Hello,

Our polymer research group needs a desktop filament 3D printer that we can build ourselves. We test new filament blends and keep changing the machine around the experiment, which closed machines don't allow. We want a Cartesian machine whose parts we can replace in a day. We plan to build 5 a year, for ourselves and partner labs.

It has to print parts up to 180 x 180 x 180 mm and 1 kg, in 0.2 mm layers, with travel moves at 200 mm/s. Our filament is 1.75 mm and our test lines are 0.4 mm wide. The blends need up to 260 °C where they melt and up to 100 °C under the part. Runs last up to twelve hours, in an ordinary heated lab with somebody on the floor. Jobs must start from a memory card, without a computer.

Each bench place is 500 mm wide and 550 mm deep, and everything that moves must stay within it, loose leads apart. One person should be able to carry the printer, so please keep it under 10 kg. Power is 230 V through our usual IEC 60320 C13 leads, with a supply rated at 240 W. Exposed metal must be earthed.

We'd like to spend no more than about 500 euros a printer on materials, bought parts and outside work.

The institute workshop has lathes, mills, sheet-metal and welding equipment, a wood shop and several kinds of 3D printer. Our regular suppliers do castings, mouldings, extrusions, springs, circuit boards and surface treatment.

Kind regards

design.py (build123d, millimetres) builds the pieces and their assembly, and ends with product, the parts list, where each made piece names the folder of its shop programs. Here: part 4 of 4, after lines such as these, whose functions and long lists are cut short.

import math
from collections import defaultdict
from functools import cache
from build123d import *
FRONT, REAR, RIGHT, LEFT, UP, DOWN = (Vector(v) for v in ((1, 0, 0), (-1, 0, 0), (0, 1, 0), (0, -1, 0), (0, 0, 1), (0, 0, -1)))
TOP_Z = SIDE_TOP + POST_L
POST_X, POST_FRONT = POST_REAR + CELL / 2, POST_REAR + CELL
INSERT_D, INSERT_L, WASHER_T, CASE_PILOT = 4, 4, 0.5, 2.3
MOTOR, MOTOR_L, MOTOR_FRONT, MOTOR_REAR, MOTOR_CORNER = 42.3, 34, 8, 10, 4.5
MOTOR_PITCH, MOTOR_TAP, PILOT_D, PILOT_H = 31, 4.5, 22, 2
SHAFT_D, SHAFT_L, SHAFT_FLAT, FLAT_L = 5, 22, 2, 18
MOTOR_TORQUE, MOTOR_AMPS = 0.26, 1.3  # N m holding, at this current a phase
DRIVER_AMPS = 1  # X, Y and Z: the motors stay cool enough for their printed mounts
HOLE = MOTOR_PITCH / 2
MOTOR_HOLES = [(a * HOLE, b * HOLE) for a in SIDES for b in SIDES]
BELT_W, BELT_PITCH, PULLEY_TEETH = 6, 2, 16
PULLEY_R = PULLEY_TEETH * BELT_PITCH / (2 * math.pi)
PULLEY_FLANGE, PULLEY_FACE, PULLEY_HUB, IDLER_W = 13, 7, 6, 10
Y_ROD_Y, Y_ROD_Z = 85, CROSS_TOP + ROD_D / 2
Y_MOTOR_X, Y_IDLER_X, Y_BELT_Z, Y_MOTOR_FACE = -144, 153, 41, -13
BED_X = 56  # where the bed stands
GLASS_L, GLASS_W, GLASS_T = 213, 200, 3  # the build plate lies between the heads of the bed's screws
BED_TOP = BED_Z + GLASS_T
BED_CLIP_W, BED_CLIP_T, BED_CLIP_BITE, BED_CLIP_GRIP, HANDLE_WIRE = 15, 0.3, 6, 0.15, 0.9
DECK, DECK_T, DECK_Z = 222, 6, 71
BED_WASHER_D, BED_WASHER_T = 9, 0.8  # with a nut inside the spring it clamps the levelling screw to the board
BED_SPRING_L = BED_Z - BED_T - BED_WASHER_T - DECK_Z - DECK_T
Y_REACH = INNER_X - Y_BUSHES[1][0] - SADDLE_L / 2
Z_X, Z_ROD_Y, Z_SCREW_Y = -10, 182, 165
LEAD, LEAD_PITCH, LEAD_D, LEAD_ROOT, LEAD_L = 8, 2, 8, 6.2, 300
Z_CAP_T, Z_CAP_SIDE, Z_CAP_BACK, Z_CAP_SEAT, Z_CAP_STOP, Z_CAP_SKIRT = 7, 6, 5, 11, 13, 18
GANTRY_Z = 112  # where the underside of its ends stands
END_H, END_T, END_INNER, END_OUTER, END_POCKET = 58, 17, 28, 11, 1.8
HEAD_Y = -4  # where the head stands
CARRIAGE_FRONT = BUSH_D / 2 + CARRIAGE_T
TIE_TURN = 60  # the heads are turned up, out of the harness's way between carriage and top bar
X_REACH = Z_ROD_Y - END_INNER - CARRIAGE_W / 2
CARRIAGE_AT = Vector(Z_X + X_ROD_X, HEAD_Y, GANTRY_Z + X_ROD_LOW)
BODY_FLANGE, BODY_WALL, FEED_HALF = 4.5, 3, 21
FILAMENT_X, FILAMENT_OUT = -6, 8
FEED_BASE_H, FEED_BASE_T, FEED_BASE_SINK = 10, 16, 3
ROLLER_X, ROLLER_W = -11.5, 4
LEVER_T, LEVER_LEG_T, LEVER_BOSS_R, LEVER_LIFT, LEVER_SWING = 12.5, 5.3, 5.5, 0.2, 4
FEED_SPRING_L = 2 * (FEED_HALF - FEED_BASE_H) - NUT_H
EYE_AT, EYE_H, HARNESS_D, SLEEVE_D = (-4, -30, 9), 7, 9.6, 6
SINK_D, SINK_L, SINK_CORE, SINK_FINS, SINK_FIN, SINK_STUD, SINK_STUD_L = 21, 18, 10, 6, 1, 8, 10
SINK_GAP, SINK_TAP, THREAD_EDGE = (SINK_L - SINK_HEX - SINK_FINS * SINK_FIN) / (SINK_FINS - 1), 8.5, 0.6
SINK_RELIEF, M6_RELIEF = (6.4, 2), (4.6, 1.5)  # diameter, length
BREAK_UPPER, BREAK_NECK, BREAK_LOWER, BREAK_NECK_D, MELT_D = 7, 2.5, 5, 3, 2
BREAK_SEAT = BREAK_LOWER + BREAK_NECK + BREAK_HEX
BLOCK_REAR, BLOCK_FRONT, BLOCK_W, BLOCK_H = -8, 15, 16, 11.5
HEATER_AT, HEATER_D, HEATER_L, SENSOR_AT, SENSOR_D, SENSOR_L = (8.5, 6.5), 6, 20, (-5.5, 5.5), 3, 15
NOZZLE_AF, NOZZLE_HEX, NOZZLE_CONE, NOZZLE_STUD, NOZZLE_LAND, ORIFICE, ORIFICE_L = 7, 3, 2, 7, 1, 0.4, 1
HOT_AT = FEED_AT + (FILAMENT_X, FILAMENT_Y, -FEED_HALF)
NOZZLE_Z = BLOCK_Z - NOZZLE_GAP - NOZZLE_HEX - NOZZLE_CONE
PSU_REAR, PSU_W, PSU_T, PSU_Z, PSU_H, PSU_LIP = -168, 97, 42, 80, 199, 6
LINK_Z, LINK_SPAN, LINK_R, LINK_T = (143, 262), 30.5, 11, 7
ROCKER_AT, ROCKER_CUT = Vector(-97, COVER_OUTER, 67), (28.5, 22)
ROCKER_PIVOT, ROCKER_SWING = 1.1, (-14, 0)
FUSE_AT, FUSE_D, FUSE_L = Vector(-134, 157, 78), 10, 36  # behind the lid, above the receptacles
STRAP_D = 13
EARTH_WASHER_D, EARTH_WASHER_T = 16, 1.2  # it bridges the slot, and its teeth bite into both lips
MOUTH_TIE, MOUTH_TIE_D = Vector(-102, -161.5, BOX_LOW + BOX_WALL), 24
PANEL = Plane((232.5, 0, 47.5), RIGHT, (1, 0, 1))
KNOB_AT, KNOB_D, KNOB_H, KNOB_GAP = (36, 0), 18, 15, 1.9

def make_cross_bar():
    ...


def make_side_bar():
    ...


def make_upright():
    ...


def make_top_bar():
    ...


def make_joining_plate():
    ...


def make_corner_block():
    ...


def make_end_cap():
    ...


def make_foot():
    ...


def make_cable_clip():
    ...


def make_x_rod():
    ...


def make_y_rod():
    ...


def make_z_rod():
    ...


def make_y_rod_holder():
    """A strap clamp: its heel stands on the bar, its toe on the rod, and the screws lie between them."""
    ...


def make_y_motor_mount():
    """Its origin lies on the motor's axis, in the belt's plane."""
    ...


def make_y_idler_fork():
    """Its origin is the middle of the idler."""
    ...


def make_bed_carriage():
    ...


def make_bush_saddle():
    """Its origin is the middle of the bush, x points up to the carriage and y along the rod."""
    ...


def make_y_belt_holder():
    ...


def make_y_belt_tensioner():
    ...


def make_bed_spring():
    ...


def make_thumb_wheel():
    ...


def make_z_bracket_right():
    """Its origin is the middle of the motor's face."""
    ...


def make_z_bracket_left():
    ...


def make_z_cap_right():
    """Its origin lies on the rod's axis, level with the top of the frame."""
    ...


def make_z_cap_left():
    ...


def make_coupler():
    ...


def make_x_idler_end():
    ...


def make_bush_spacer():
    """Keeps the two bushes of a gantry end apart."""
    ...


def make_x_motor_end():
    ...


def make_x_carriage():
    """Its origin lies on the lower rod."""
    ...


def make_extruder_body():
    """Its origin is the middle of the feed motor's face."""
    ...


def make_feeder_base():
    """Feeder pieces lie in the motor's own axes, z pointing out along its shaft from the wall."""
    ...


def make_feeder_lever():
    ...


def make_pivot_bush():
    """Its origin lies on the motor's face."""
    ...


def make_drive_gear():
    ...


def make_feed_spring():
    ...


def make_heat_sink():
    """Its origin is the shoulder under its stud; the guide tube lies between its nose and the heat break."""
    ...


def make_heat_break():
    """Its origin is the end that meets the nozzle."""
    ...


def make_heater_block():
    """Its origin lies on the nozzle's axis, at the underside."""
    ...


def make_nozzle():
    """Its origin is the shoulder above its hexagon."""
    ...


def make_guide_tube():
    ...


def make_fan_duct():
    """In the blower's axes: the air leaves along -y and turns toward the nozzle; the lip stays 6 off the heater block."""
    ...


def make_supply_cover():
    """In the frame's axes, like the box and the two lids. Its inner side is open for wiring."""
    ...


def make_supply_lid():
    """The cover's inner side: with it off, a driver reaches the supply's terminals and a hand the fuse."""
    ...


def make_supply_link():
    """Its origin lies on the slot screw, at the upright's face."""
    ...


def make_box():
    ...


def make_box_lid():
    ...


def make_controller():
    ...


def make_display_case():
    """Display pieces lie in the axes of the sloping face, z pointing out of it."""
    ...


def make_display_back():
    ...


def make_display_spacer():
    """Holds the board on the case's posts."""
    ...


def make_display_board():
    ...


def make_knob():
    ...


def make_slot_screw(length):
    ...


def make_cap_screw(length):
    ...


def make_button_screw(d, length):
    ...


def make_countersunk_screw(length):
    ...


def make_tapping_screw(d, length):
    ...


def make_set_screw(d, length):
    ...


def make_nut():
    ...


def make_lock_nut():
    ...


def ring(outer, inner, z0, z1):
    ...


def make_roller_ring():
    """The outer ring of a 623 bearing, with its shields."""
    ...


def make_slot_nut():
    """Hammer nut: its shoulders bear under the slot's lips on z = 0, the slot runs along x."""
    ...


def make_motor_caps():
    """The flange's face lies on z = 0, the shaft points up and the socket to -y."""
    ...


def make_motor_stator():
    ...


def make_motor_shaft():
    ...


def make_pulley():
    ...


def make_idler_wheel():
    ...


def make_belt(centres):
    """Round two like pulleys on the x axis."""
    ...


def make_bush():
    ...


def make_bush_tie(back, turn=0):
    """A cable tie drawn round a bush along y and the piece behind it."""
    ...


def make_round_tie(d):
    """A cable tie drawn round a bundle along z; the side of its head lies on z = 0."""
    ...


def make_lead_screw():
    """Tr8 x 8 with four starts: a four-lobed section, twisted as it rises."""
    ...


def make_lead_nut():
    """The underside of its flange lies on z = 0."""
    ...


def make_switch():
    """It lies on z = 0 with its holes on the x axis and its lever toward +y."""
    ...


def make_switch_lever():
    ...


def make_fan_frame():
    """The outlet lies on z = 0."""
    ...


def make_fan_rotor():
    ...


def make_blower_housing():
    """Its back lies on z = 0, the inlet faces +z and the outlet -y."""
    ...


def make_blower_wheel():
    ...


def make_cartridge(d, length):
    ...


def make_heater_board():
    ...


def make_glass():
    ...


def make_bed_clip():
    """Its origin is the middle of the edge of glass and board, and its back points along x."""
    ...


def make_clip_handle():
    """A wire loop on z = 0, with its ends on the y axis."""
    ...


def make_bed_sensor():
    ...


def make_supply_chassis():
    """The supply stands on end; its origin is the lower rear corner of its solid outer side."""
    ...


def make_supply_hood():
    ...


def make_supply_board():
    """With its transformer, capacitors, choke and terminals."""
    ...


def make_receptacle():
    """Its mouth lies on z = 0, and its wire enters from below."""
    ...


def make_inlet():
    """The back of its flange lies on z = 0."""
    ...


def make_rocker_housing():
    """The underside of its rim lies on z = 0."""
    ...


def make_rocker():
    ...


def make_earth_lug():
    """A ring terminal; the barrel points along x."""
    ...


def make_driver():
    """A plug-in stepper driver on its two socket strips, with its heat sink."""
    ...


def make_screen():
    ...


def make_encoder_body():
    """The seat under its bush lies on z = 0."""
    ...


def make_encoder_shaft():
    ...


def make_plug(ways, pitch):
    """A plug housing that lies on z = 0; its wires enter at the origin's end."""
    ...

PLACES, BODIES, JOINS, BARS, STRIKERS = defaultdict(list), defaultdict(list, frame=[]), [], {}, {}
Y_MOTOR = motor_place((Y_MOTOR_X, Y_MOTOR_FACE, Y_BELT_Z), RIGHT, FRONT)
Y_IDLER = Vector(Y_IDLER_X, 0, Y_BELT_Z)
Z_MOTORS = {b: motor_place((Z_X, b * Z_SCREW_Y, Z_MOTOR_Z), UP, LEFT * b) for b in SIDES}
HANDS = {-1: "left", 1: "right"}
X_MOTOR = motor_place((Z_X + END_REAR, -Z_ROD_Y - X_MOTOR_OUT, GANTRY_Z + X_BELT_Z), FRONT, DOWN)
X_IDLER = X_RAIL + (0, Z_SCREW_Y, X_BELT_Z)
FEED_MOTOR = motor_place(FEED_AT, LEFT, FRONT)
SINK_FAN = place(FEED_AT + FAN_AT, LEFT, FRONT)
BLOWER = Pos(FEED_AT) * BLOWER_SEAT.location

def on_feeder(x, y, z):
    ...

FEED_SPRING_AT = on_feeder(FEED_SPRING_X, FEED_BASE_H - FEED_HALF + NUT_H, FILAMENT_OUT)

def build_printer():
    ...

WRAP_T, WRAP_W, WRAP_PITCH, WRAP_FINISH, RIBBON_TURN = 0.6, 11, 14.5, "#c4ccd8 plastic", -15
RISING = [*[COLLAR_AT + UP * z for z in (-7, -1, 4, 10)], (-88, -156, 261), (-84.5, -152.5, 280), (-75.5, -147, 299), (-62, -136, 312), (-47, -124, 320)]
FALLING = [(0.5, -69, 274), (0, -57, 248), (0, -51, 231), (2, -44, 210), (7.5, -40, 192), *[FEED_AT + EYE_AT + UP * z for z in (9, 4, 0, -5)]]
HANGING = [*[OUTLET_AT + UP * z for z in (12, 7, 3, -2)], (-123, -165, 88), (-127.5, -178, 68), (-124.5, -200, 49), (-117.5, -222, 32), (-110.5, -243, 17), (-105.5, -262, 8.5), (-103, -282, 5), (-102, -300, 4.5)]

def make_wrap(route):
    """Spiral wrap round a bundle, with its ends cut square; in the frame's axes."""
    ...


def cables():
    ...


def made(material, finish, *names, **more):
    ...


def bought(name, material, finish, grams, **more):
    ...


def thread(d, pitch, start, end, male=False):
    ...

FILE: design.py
def piece_list():
    orange, black, dark, bare = "#f0601e plastic", "black plastic", "blackened steel", "aluminium"  # the frame is bare, so that its joints carry the earth
    stepper = f"NEMA 17 stepper motor 42 x {MOTOR_L}, D shaft {SHAFT_D} x {SHAFT_L}, 1.8 deg, {MOTOR_AMPS} A, {MOTOR_TORQUE} N m"
    idler, lead_screw = "GT2 idler pulley, 16 teeth, on ball bearings of 3 bore", f"lead screw Tr8 x 8 x {LEAD_L}, four starts, with flanged brass nut"
    switch, supply = "subminiature microswitch with lever, 13 x 6, 3 A", "enclosed power supply 230 V to 12 V 20 A 240 W"
    fan, blower = "fan 30 x 10 with brushless motor, 12 V 1 W", "radial blower 50 x 15 with brushless motor, 12 V 1.8 W"
    rocker, encoder, clip = "lit rocker switch, 2 poles, 250 V 16 A", "rotary encoder EC11 with push switch", f"foldback clip {BED_CLIP_W}"
    pieces = {
        **made("aluminium 6063-T6", bare, "Cross bar", "Side bar", "Upright", "Top bar"),
        **made("aluminium 5052-H32", bare, "Joining plate", "Bed carriage"),
        **made("aluminium 6061-T6", bare, "Corner block"),
        **made("hardened shaft steel", "chrome", "X rod", "Y rod", "Z rod"),
        **made("PETG", orange, "End cap", "Foot", "Cable clip", "Y rod holder", "Y motor mount", "Y idler fork", "Bush saddle", "Y belt holder", "Y belt tensioner",
               "Thumb wheel", "Z bracket left", "Z bracket right", "Z cap left", "Z cap right", "X motor end", "X idler end", "Bush spacer", "Supply cover", "Supply lid", "Supply link",
               "Box", "Box lid", "Display case", "Display back", "Display spacer", "Knob"),
        **made("ABS", black, "X carriage", "Extruder body", "Fan duct"),
        **made("aluminium 6061-T6", "aluminium", "Coupler", "Heater block"),
        **made("aluminium 6061-T6", "aluminium", "Heat sink", threads=[thread(SINK_STUD, 1.25, UP * SINK_RELIEF[1], UP * SINK_STUD_L, True), thread(6, 1, DOWN * SINK_L, UP * (SINK_TAP - SINK_L))]),
        **made("aluminium 6061-T6", "#c8a040 anodised", "Feeder base", "Feeder lever"),
        **made("brass C360", "brass", "Pivot bush", "Drive gear"),
        **made("brass C360", "brass", "Nozzle", threads=[thread(6, 1, UP * M6_RELIEF[1], UP * NOZZLE_STUD, True)]),
        **made("stainless steel 303", "stainless steel", "Heat break",
               threads=[thread(6, 1, UP * low, UP * high, True) for low, high in ((0, BREAK_LOWER), (BREAK_SEAT + M6_RELIEF[1], BREAK_SEAT + BREAK_UPPER))]),
        **made("spring steel", "#d8b020 paint", "Bed spring"),
        **made("spring steel", "steel", "Feed spring"),
        **made("FR4", "#a01830 plastic", "Controller", "Display board"),
        "Motor caps": bought(stepper, "aluminium", "aluminium", 70, threads=[thread(3, 0.5, (x, y, 0), (x, y, -MOTOR_TAP)) for x, y in MOTOR_HOLES]),
        "Motor stator": bought(stepper, "steel", "black paint", 150),
        "Motor shaft": bought(stepper, "steel", "steel", 5),
        "Pulley": bought("GT2 timing pulley, 16 teeth, 5 bore", "aluminium", "aluminium", 3.3,
                         threads=[thread(3, 0.5, *[UP * PULLEY_HUB / 2 + way * d / 2 for d in (SHAFT_D, PULLEY_FLANGE)]) for way in (FRONT, RIGHT)]),
        "Idler wheel": bought(idler, "aluminium", "aluminium", 2),
        "Idler sleeve": bought(idler, "steel", "steel", 1),
        **{name: bought("GT2 timing belt, 6 wide, cut to length", "rubber", "black rubber", 6, flexible=True) for name in ("X belt", "Y belt")},
        "Ball bush": bought("linear ball bush LM8UU", "steel", "steel", 16),
        **{f"{kind} tie": bought("cable tie 2.5 x 160, nylon, 80 N", "PA6", black, 0.3, flexible=True) for kind in ("Bush", "Saddle", "Wrap", "Strap", "Supply", "Mouth")},
        "Lead screw": bought(lead_screw, "stainless steel", "stainless steel", 95),
        "Lead nut": bought(lead_screw, "brass", "brass", 12),
        "Home switch": bought(switch, "PA6", black, 0.7),
        "Switch lever": bought(switch, "stainless steel", "stainless steel", 0.1, flexible=True),
        "Roller": {"bought": "BEARING 623"},
        "Roller hub": {"bought": "BEARING 623"},
        "Heater board": bought("heated bed MK2a, 214 x 214, 12 V 120 W", "FR4", "#a01830 paint", 140),
        "Glass plate": bought(f"borosilicate glass plate {GLASS_L} x {GLASS_W} x {GLASS_T}, edges ground", "glass", "clear", 285),
        "Bed clip": bought(clip, "spring steel", "black paint", 0.8, flexible=True),
        "Clip handle": bought(clip, "steel", "nickel", 0.2),
        "Bed washer": bought("nylon washer M3, 9 x 0.8", "PA6", "white plastic", 0.05),
        "Guide tube": bought("PTFE tube 4 x 2", "PTFE", "white plastic", 0.6),
        "Heater cartridge": bought("cartridge heater 6 x 20, 12 V 40 W", "stainless steel", "stainless steel", 3),
        "Block sensor": bought("thermistor 100 k in a 3 x 15 cartridge", "stainless steel", "stainless steel", 1),
        "Bed sensor": bought("thermistor 100 k under polyimide tape", "PET", "#b87818 plastic", 0.3),
        "Sink fan": bought(fan, "PBT", black, 5),
        "Sink fan rotor": bought(fan, "PBT", black, 3),
        "Blower": bought(blower, "PBT", black, 15),
        "Blower wheel": bought(blower, "PBT", black, 10),
        "Supply chassis": bought(supply, "aluminium", "aluminium", 150,
                                 threads=[thread(4, 0.7, *[(POST_X - LINK_SPAN - PSU_REAR, y, z - PSU_Z) for y in (0, -5)]) for z in LINK_Z]),
        "Supply hood": bought(supply, "steel", "nickel", 80),
        "Supply board": bought(supply, "FR4", "#5a4420 plastic", 400),
        "Mains inlet": bought("mains inlet IEC 60320 C14, 250 V 10 A", "PA6", black, 10),
        "Rocker switch": bought(rocker, "PA6", black, 9),
        "Rocker": bought(rocker, "PC", "#a01418 plastic", 2),
        "Fuse holder": bought("in-line fuse holder with fuse 5 x 20, T 3.15 A 250 V", "PA6", black, 5),
        "Stepper driver": bought("plug-in stepper driver A4988, 35 V 2 A, with heat sink and socket strips", "FR4", "#286038 plastic", 5),
        "Screen": bought("graphic display module 128 x 64, 5 V", "glass", "#101418 plastic", 20),
        "Encoder": bought(encoder, "zinc", "zinc steel", 3),
        "Encoder shaft": bought(encoder, "aluminium", "aluminium", 1),
        **{name: bought("spiral cable wrap 10", "HDPE", WRAP_FINISH, 3, flexible=True) for name in ("Box wrap", "Head wrap", "Outlet wrap")},
        "Earth lug": bought("ring terminal M5", "copper", "tin", 1),
        "Earth washer": bought("serrated contact washer M5, 16 x 1.2, NF E 25-511 L", "spring steel", "zinc steel", 1.7),
        "Tab receptacle": bought("insulated crimp receptacle 6.3 x 0.8", "PA6", "red plastic", 0.8),
        "Fan plug": bought("plug housing XH, 2 ways", "PA6", "white plastic", 0.3),
        "Outlet plug": bought("plug housing VH, 3 ways", "PA6", "white plastic", 1),
        "Slot nut": bought("hammer nut M5 for slot 6", "steel", "zinc steel", 1, threads=[thread(5, 0.8, UP * 1.3, DOWN * 3.1)]),
        **{f"Slot screw M5x{length}": bought(f"low-head socket screw M5x{length}", "steel", dark, grams, threads=[thread(5, 0.8, (0, 0, 0), DOWN * length, True)])
           for length, grams in ((8, 1.8), (10, 2), (14, 2.5))},
        "Switch screw": {"bought": "TAPPING 1.8x10"},
        "Case screw": {"bought": "TAPPING 2.9x16"},
        "Nut M3": {"bought": "ISO4032 M3"},
        "Lock nut M3": {"bought": "ISO10511 M3"},
        "Washer M3": {"bought": "ISO7089 M3"},
        "Insert M3": {"bought": "INSERT M3x4"},
    }
    standards = {"Cap screw": "ISO4762", "Button screw": "ISO7380", "Countersunk screw": "ISO10642", "Set screw": "ISO4026"}
    for name in PLACES:
        kind, _, size = name.rpartition(" ")
        if kind in standards:
            pieces[name] = {"bought": f"{standards[kind]} {size}", "finish": dark}
    pieces["Heater block"]["threads"] = [thread(6, 1, (0, 0, 0), UP * BLOCK_H)]
    pieces["Feeder base"]["threads"] = [thread(SINK_STUD, 1.25, *[(FILAMENT_X, y - FEED_HALF, FILAMENT_OUT) for y in (0, FEED_BASE_H)])]
    return pieces


def joint(name, kind, on, at, axis, moves=None, **more):
    return {"name": name, "type": kind, "on": on, "moves": moves or name, "at": tuple(at), "axis": tuple(axis), **more}


def spindle(name, on, at, **more):
    """A hinge about the z axis of a place."""
    return joint(name, "hinge", on, at.position, Plane(at).z_dir, **more)


def drive(name, motor_number, peak, speed):
    """A stepper is rated at half of what it holds."""
    return {"joint": name, "by": [f"Motor caps-{motor_number}", f"Motor shaft-{motor_number}"], "rated": peak / 2, "peak": peak, "speed": speed}


def copies(piece, shape):
    return [at * shape for at in PLACES[piece]]


X_RANGE, Y_RANGE = (-X_REACH - HEAD_Y, X_REACH - HEAD_Y), (-Y_REACH - BED_X, Y_REACH - BED_X)
Z_RANGE = (BED_TOP - NOZZLE_Z, TOP_Z - Z_CAP_STOP - GANTRY_Z - END_H)
BELT_TURN, LEAD_TURN = 360 / (PULLEY_TEETH * BELT_PITCH), 360 / LEAD  # degrees a mm
AXIS_TORQUE, LEAD_EFFICIENCY = 1000 * MOTOR_TORQUE * DRIVER_AMPS / MOTOR_AMPS, 0.5  # N mm from one driver
BELT_PULL, LEAD_LIFT = int(AXIS_TORQUE / PULLEY_R), int(math.tau * AXIS_TORQUE * LEAD_EFFICIENCY / LEAD)  # N

if __name__ == "__main__":
    order = build_printer()
    assembly = Compound(children=[
        *copies("Cross bar", make_cross_bar()),  # Cross bar
        *copies("Side bar", make_side_bar()),  # Side bar
        *copies("Upright", make_upright()),  # Upright
        *copies("Top bar", make_top_bar()),  # Top bar
        *copies("Joining plate", make_joining_plate()),  # Joining plate
        *copies("Corner block", make_corner_block()),  # Corner block
        *copies("End cap", make_end_cap()),  # End cap
        *copies("Foot", make_foot()),  # Foot
        *copies("Cable clip", make_cable_clip()),  # Cable clip
        *copies("Y rod", make_y_rod()),  # Y rod
        *copies("Y rod holder", make_y_rod_holder()),  # Y rod holder

        *copies("Y motor mount", make_y_motor_mount()),  # Y motor mount
        *copies("Y idler fork", make_y_idler_fork()),  # Y idler fork
        *copies("Bed carriage", make_bed_carriage()),  # Bed carriage
        *copies("Bush saddle", make_bush_saddle()),  # Bush saddle
        *copies("Y belt holder", make_y_belt_holder()),  # Y belt holder
        *copies("Y belt tensioner", make_y_belt_tensioner()),  # Y belt tensioner
        *copies("Heater board", make_heater_board()),  # Heater board
        *copies("Glass plate", make_glass()),  # Glass plate
        *copies("Bed clip", make_bed_clip()),  # Bed clip
        *copies("Clip handle", make_clip_handle()),  # Clip handle
        *copies("Bed washer", ring(BED_WASHER_D, 3.2, 0, BED_WASHER_T)),  # Bed washer
        *copies("Bed spring", make_bed_spring()),  # Bed spring
        *copies("Thumb wheel", make_thumb_wheel()),  # Thumb wheel
        *copies("Z bracket left", make_z_bracket_left()),  # Z bracket left
        *copies("Z bracket right", make_z_bracket_right()),  # Z bracket right
        *copies("Z cap left", make_z_cap_left()),  # Z cap left
        *copies("Z cap right", make_z_cap_right()),  # Z cap right
        *copies("Z rod", make_z_rod()),  # Z rod
        *copies("Coupler", make_coupler()),  # Coupler
        *copies("X motor end", make_x_motor_end()),  # X motor end
        *copies("X idler end", make_x_idler_end()),  # X idler end
        *copies("Bush spacer", make_bush_spacer()),  # Bush spacer
        *copies("X rod", make_x_rod()),  # X rod
        *copies("X carriage", make_x_carriage()),  # X carriage
        *copies("Extruder body", make_extruder_body()),  # Extruder body
        *copies("Feeder base", make_feeder_base()),  # Feeder base
        *copies("Feeder lever", make_feeder_lever()),  # Feeder lever
        *copies("Pivot bush", make_pivot_bush()),  # Pivot bush
        *copies("Drive gear", make_drive_gear()),  # Drive gear
        *copies("Feed spring", make_feed_spring()),  # Feed spring
        *copies("Heat sink", make_heat_sink()),  # Heat sink
        *copies("Heat break", make_heat_break()),  # Heat break
        *copies("Heater block", make_heater_block()),  # Heater block
        *copies("Nozzle", make_nozzle()),  # Nozzle
        *copies("Fan duct", make_fan_duct()),  # Fan duct
        *copies("Supply cover", make_supply_cover()),  # Supply cover
        *copies("Supply lid", make_supply_lid()),  # Supply lid
        *copies("Supply link", make_supply_link()),  # Supply link
        *copies("Box", make_box()),  # Box
        *copies("Box lid", make_box_lid()),  # Box lid
        *copies("Controller", make_controller()),  # Controller
        *copies("Display case", make_display_case()),  # Display case
        *copies("Display back", make_display_back()),  # Display back
        *copies("Display spacer", make_display_spacer()),  # Display spacer
        *copies("Display board", make_display_board()),  # Display board
        *copies("Knob", make_knob()),  # Knob
        *copies("Motor caps", make_motor_caps()),  # Motor caps
        *copies("Motor stator", make_motor_stator()),  # Motor stator
        *copies("Motor shaft", make_motor_shaft()),  # Motor shaft
        *copies("Pulley", make_pulley()),  # Pulley
        *copies("Idler wheel", make_idler_wheel()),  # Idler wheel
        *copies("Idler sleeve", ring(5, 3, -IDLER_W / 2, IDLER_W / 2)),  # Idler sleeve
        *copies("Y belt", make_belt(Y_IDLER_X - Y_MOTOR_X)),  # Y belt
        *copies("X belt", make_belt(X_IDLER.Y - X_MOTOR.position.Y)),  # X belt
        *copies("Ball bush", make_bush()),  # Ball bush
        *copies("Bush tie", make_bush_tie(CARRIAGE_FRONT, TIE_TURN)),  # Bush tie
        *copies("Saddle tie", make_bush_tie(DECK_Z - Y_ROD_Z)),  # Saddle tie
        *copies("Wrap tie", make_round_tie(HARNESS_D)),  # Wrap tie
        *copies("Strap tie", make_round_tie(STRAP_D)),  # Strap tie
        *copies("Supply tie", make_round_tie(8.8)),  # Supply tie
        *copies("Mouth tie", make_round_tie(MOUTH_TIE_D)),  # Mouth tie
        *copies("Lead screw", make_lead_screw()),  # Lead screw
        *copies("Lead nut", make_lead_nut()),  # Lead nut
        *copies("Home switch", make_switch()),  # Home switch
        *copies("Switch lever", make_switch_lever()),  # Switch lever
        *copies("Roller", make_roller_ring()),  # Roller
        *copies("Roller hub", ring(5.2, 3, 0, ROLLER_W)),  # Roller hub
        *copies("Guide tube", make_guide_tube()),  # Guide tube
        *copies("Heater cartridge", make_cartridge(HEATER_D, HEATER_L)),  # Heater cartridge
        *copies("Block sensor", make_cartridge(SENSOR_D, SENSOR_L)),  # Block sensor
        *copies("Bed sensor", make_bed_sensor()),  # Bed sensor
        *copies("Sink fan", make_fan_frame()),  # Sink fan
        *copies("Sink fan rotor", make_fan_rotor()),  # Sink fan rotor
        *copies("Blower", make_blower_housing()),  # Blower
        *copies("Blower wheel", make_blower_wheel()),  # Blower wheel
        *copies("Supply chassis", make_supply_chassis()),  # Supply chassis
        *copies("Supply hood", make_supply_hood()),  # Supply hood
        *copies("Supply board", make_supply_board()),  # Supply board
        *copies("Mains inlet", make_inlet()),  # Mains inlet
        *copies("Rocker switch", make_rocker_housing()),  # Rocker switch
        *copies("Rocker", make_rocker()),  # Rocker
        *copies("Tab receptacle", make_receptacle()),  # Tab receptacle
        *copies("Fuse holder", make_cartridge(FUSE_D, FUSE_L)),  # Fuse holder
        *copies("Stepper driver", make_driver()),  # Stepper driver
        *copies("Screen", make_screen()),  # Screen
        *copies("Encoder", make_encoder_body()),  # Encoder
        *copies("Encoder shaft", make_encoder_shaft()),  # Encoder shaft
        *copies("Slot nut", make_slot_nut()),  # Slot nut
        *copies("Earth lug", make_earth_lug()),  # Earth lug
        *copies("Earth washer", ring(EARTH_WASHER_D, 5.1, 0, EARTH_WASHER_T)),  # Earth washer
        *copies("Slot screw M5x8", make_slot_screw(8)),  # Slot screw M5x8
        *copies("Slot screw M5x10", make_slot_screw(10)),  # Slot screw M5x10
        *copies("Slot screw M5x14", make_slot_screw(14)),  # Slot screw M5x14
        *copies("Cap screw M3x8", make_cap_screw(8)),  # Cap screw M3x8
        *copies("Cap screw M3x10", make_cap_screw(10)),  # Cap screw M3x10
        *copies("Cap screw M3x16", make_cap_screw(16)),  # Cap screw M3x16
        *copies("Cap screw M3x18", make_cap_screw(18)),  # Cap screw M3x18
        *copies("Cap screw M3x20", make_cap_screw(20)),  # Cap screw M3x20
        *copies("Cap screw M3x35", make_cap_screw(35)),  # Cap screw M3x35
        *copies("Cap screw M3x40", make_cap_screw(40)),  # Cap screw M3x40
        *copies("Button screw M3x8", make_button_screw(3, 8)),  # Button screw M3x8
        *copies("Button screw M3x12", make_button_screw(3, 12)),  # Button screw M3x12
        *copies("Button screw M3x30", make_button_screw(3, 30)),  # Button screw M3x30
        *copies("Button screw M4x8", make_button_screw(4, 8)),  # Button screw M4x8
        *copies("Countersunk screw M3x20", make_countersunk_screw(20)),  # Countersunk screw M3x20
        *copies("Set screw M3x3", make_set_screw(3, 3)),  # Set screw M3x3
        *copies("Set screw M3x6", make_set_screw(3, 6)),  # Set screw M3x6
        *copies("Set screw M4x5", make_set_screw(4, 5)),  # Set screw M4x5
        *copies("Switch screw", make_tapping_screw(1.8, 10)),  # Switch screw
        *copies("Case screw", make_tapping_screw(2.9, 16)),  # Case screw
        *copies("Nut M3", make_nut()),  # Nut M3
        *copies("Lock nut M3", make_lock_nut()),  # Lock nut M3
        *copies("Washer M3", ring(7, 3.2, 0, WASHER_T)),  # Washer M3
        *copies("Insert M3", ring(INSERT_D, 3, -INSERT_L, 0)),  # Insert M3
        *copies("Box wrap", make_wrap(RISING)),  # Box wrap
        *copies("Head wrap", make_wrap(FALLING)),  # Head wrap
        *copies("Outlet wrap", make_wrap(HANGING[:-2])),  # Outlet wrap
        *copies("Fan plug", make_plug(2, 2.5)),  # Fan plug
        *copies("Outlet plug", make_plug(3, 4)),  # Outlet plug
    ])

    product = {
        "name": "Cartesian 3D printer",
        "yearly": 5,
        "pieces": piece_list(),
        "bodies": dict(BODIES),
        "joins": JOINS,
        "joints": [
            joint("y", "slide", "frame", (BED_X, -Y_ROD_Y, Y_ROD_Z), FRONT, "bed", range=Y_RANGE),
            joint("z", "slide", "frame", (Z_X, -Z_ROD_Y, GANTRY_Z + END_H / 2), UP, "gantry", range=Z_RANGE),
            joint("x", "slide", "gantry", CARRIAGE_AT, RIGHT, "head", range=X_RANGE),
            spindle("feed", "head", FEED_MOTOR, moves="feed rotor"),
            spindle("y rotor", "frame", Y_MOTOR),
            joint("y idler", "hinge", "frame", Y_IDLER, RIGHT),
            *[spindle(f"{HANDS[b]} z rotor", "frame", at) for b, at in Z_MOTORS.items()],
            spindle("x rotor", "gantry", X_MOTOR),
            joint("x idler", "hinge", "gantry", X_IDLER, FRONT),
            joint("lever", "hinge", "head", on_feeder(-HOLE, HOLE, LEVER_T / 2), RIGHT, range=(0, LEVER_SWING)),
            joint("roller", "hinge", "lever", on_feeder(ROLLER_X, 0, FILAMENT_OUT), RIGHT),
            spindle("fan rotor", "head", SINK_FAN),
            spindle("blower wheel", "head", BLOWER),
            spindle("knob", "frame", PANEL.location * Pos(*KNOB_AT, 0)),
            joint("rocker", "hinge", "frame", ROCKER_AT + RIGHT * ROCKER_PIVOT, UP, range=ROCKER_SWING, holds_by=["Rocker-1", "Rocker switch-1"]),
        ],
        "stops": [
            {"joint": "y", "at": Y_RANGE[0], "between": ["Bush saddle-1", "Y rod holder-1"]},
            {"joint": "y", "at": Y_RANGE[1], "between": ["Bush saddle-2", "Y rod holder-3"]},
            {"joint": "x", "at": X_RANGE[0], "between": ["X carriage-1", "X motor end-1"]},
            {"joint": "x", "at": X_RANGE[1], "between": ["X carriage-1", "X idler end-1"]},
            {"joint": "z", "at": Z_RANGE[0], "between": ["Nozzle-1", "Glass plate-1"]},
            {"joint": "z", "at": Z_RANGE[1], "between": ["X idler end-1", "Z cap right-1"]},
            {"joint": "lever", "at": 0, "between": ["Feeder lever-1", "Cap screw M3x40-1"]},
            {"joint": "lever", "at": LEVER_SWING, "between": ["Feeder lever-1", "Extruder body-1"]},
        ],
        "couples": [
            {"follows": "y rotor", "drive": "y", "ratio": BELT_TURN, "between": ["Pulley-1", "Y belt holder-1"]},
            {"follows": "y idler", "drive": "y rotor", "between": ["Idler wheel-1", "Pulley-1"], "belt": "Y belt-1"},
            {"follows": "x rotor", "drive": "x", "ratio": BELT_TURN, "between": ["Pulley-2", "X carriage-1"]},
            {"follows": "x idler", "drive": "x rotor", "between": ["Idler wheel-2", "Pulley-2"], "belt": "X belt-1"},
            *[{"follows": f"{hand} z rotor", "drive": "z", "ratio": -LEAD_TURN, "between": [f"Lead screw-{k}", f"Lead nut-{k}"], "unit": True} for k, hand in enumerate(HANDS.values(), 1)],
        ],
        "springs": [{"copy": "Feed spring-1", "from": ["head", tuple(FEED_SPRING_AT)], "to": ["lever", tuple(FEED_SPRING_AT + UP * FEED_SPRING_L)]},
                    *[{"copy": f"Bed spring-{k}", "from": ["bed", tuple(at.position)], "to": ["bed", tuple(at.position + UP * BED_SPRING_L)]} for k, at in enumerate(PLACES["Bed spring"], 1)]],
        "bends": [["Switch lever-1", STRIKERS["bed"]], ["Switch lever-2", STRIKERS["head"]], ["Switch lever-3", STRIKERS["gantry"]]],  # the levers are hinged and sprung
        "drives": [
            drive("y", 1, BELT_PULL, 200),
            drive("x", 2, BELT_PULL, 200),
            drive("z", 3, LEAD_LIFT, 12),
            drive("feed", 5, MOTOR_TORQUE, 400),
            {"joint": "fan rotor", "by": ["Sink fan-1", "Sink fan rotor-1"], "rated": 0.0005, "peak": 0.001, "speed": 36000},
            {"joint": "blower wheel", "by": ["Blower-1", "Blower wheel-1"], "rated": 0.001, "peak": 0.002, "speed": 30000},
        ],
        "tools": [{"on": "Nozzle-1", "at": (HOT_AT.X, HOT_AT.Y, NOZZLE_Z), "payload_kg": 0}, {"on": "Glass plate-1", "at": (BED_X, 0, BED_TOP), "payload_kg": 1}],
        # Mains, 230 V 1.2 A: inlet, fuse and rocker in the live core, to the supply; earth to its case and to the frame. The rocker cuts all drives and heaters.
        # 12 V, 20 A, from the supply to the controller: a 15 A fuse for the bed (10 A), a 7.5 A fuse for all else.
        # 5 V, 0.1 A, from the controller's regulator: processor, drivers' logic, display, switches and thermistors; 3.3 V for the card.
        # X and Y motors (1 A a phase) and feed motor (1.3 A): a driver and a four-core lead each; the Z motors lie in parallel on one driver (1 A).
        # Bed, cartridge (3.3 A) and blower: a MOSFET each and a pair; the sink fan, the spare fan plug and the outlet are always on.
        # The thermistors regulate both heaters, and the processor cuts them if one runs away or a thermistor fails; there is no separate cut-out.
        # Home switches of X, Y and Z, and thermistors: an input and a pair each. No encoders on the axes, no brakes.
        # Switches and thermistors have PH plugs, and the 12 V fans XH plugs, so that neither fits the other's socket.
        "cables": cables(),
        "order": order,
        "show": [
            {"move": {"x": -70, "y": -105, "z": Z_RANGE[0] + 0.3}, "seconds": 1},
            *[{"move": side | {"feed": 80 * k, "fan rotor": 1000 * k, "blower wheel": 1000 * k}, "seconds": 0.9, "steady": True}
              for k, side in enumerate(({"x": 105}, {"y": 20}, {"x": -70}, {"y": -105}), 1)],
            {"move": {"z": 150, "x": 20, "y": 45}, "seconds": 2},
        ],
        "spec": {"grams": 8000, "volts": 230, "watts": 240, "hot": {"Heater cartridge-1": 260, "Heater board-1": 100}},
    }
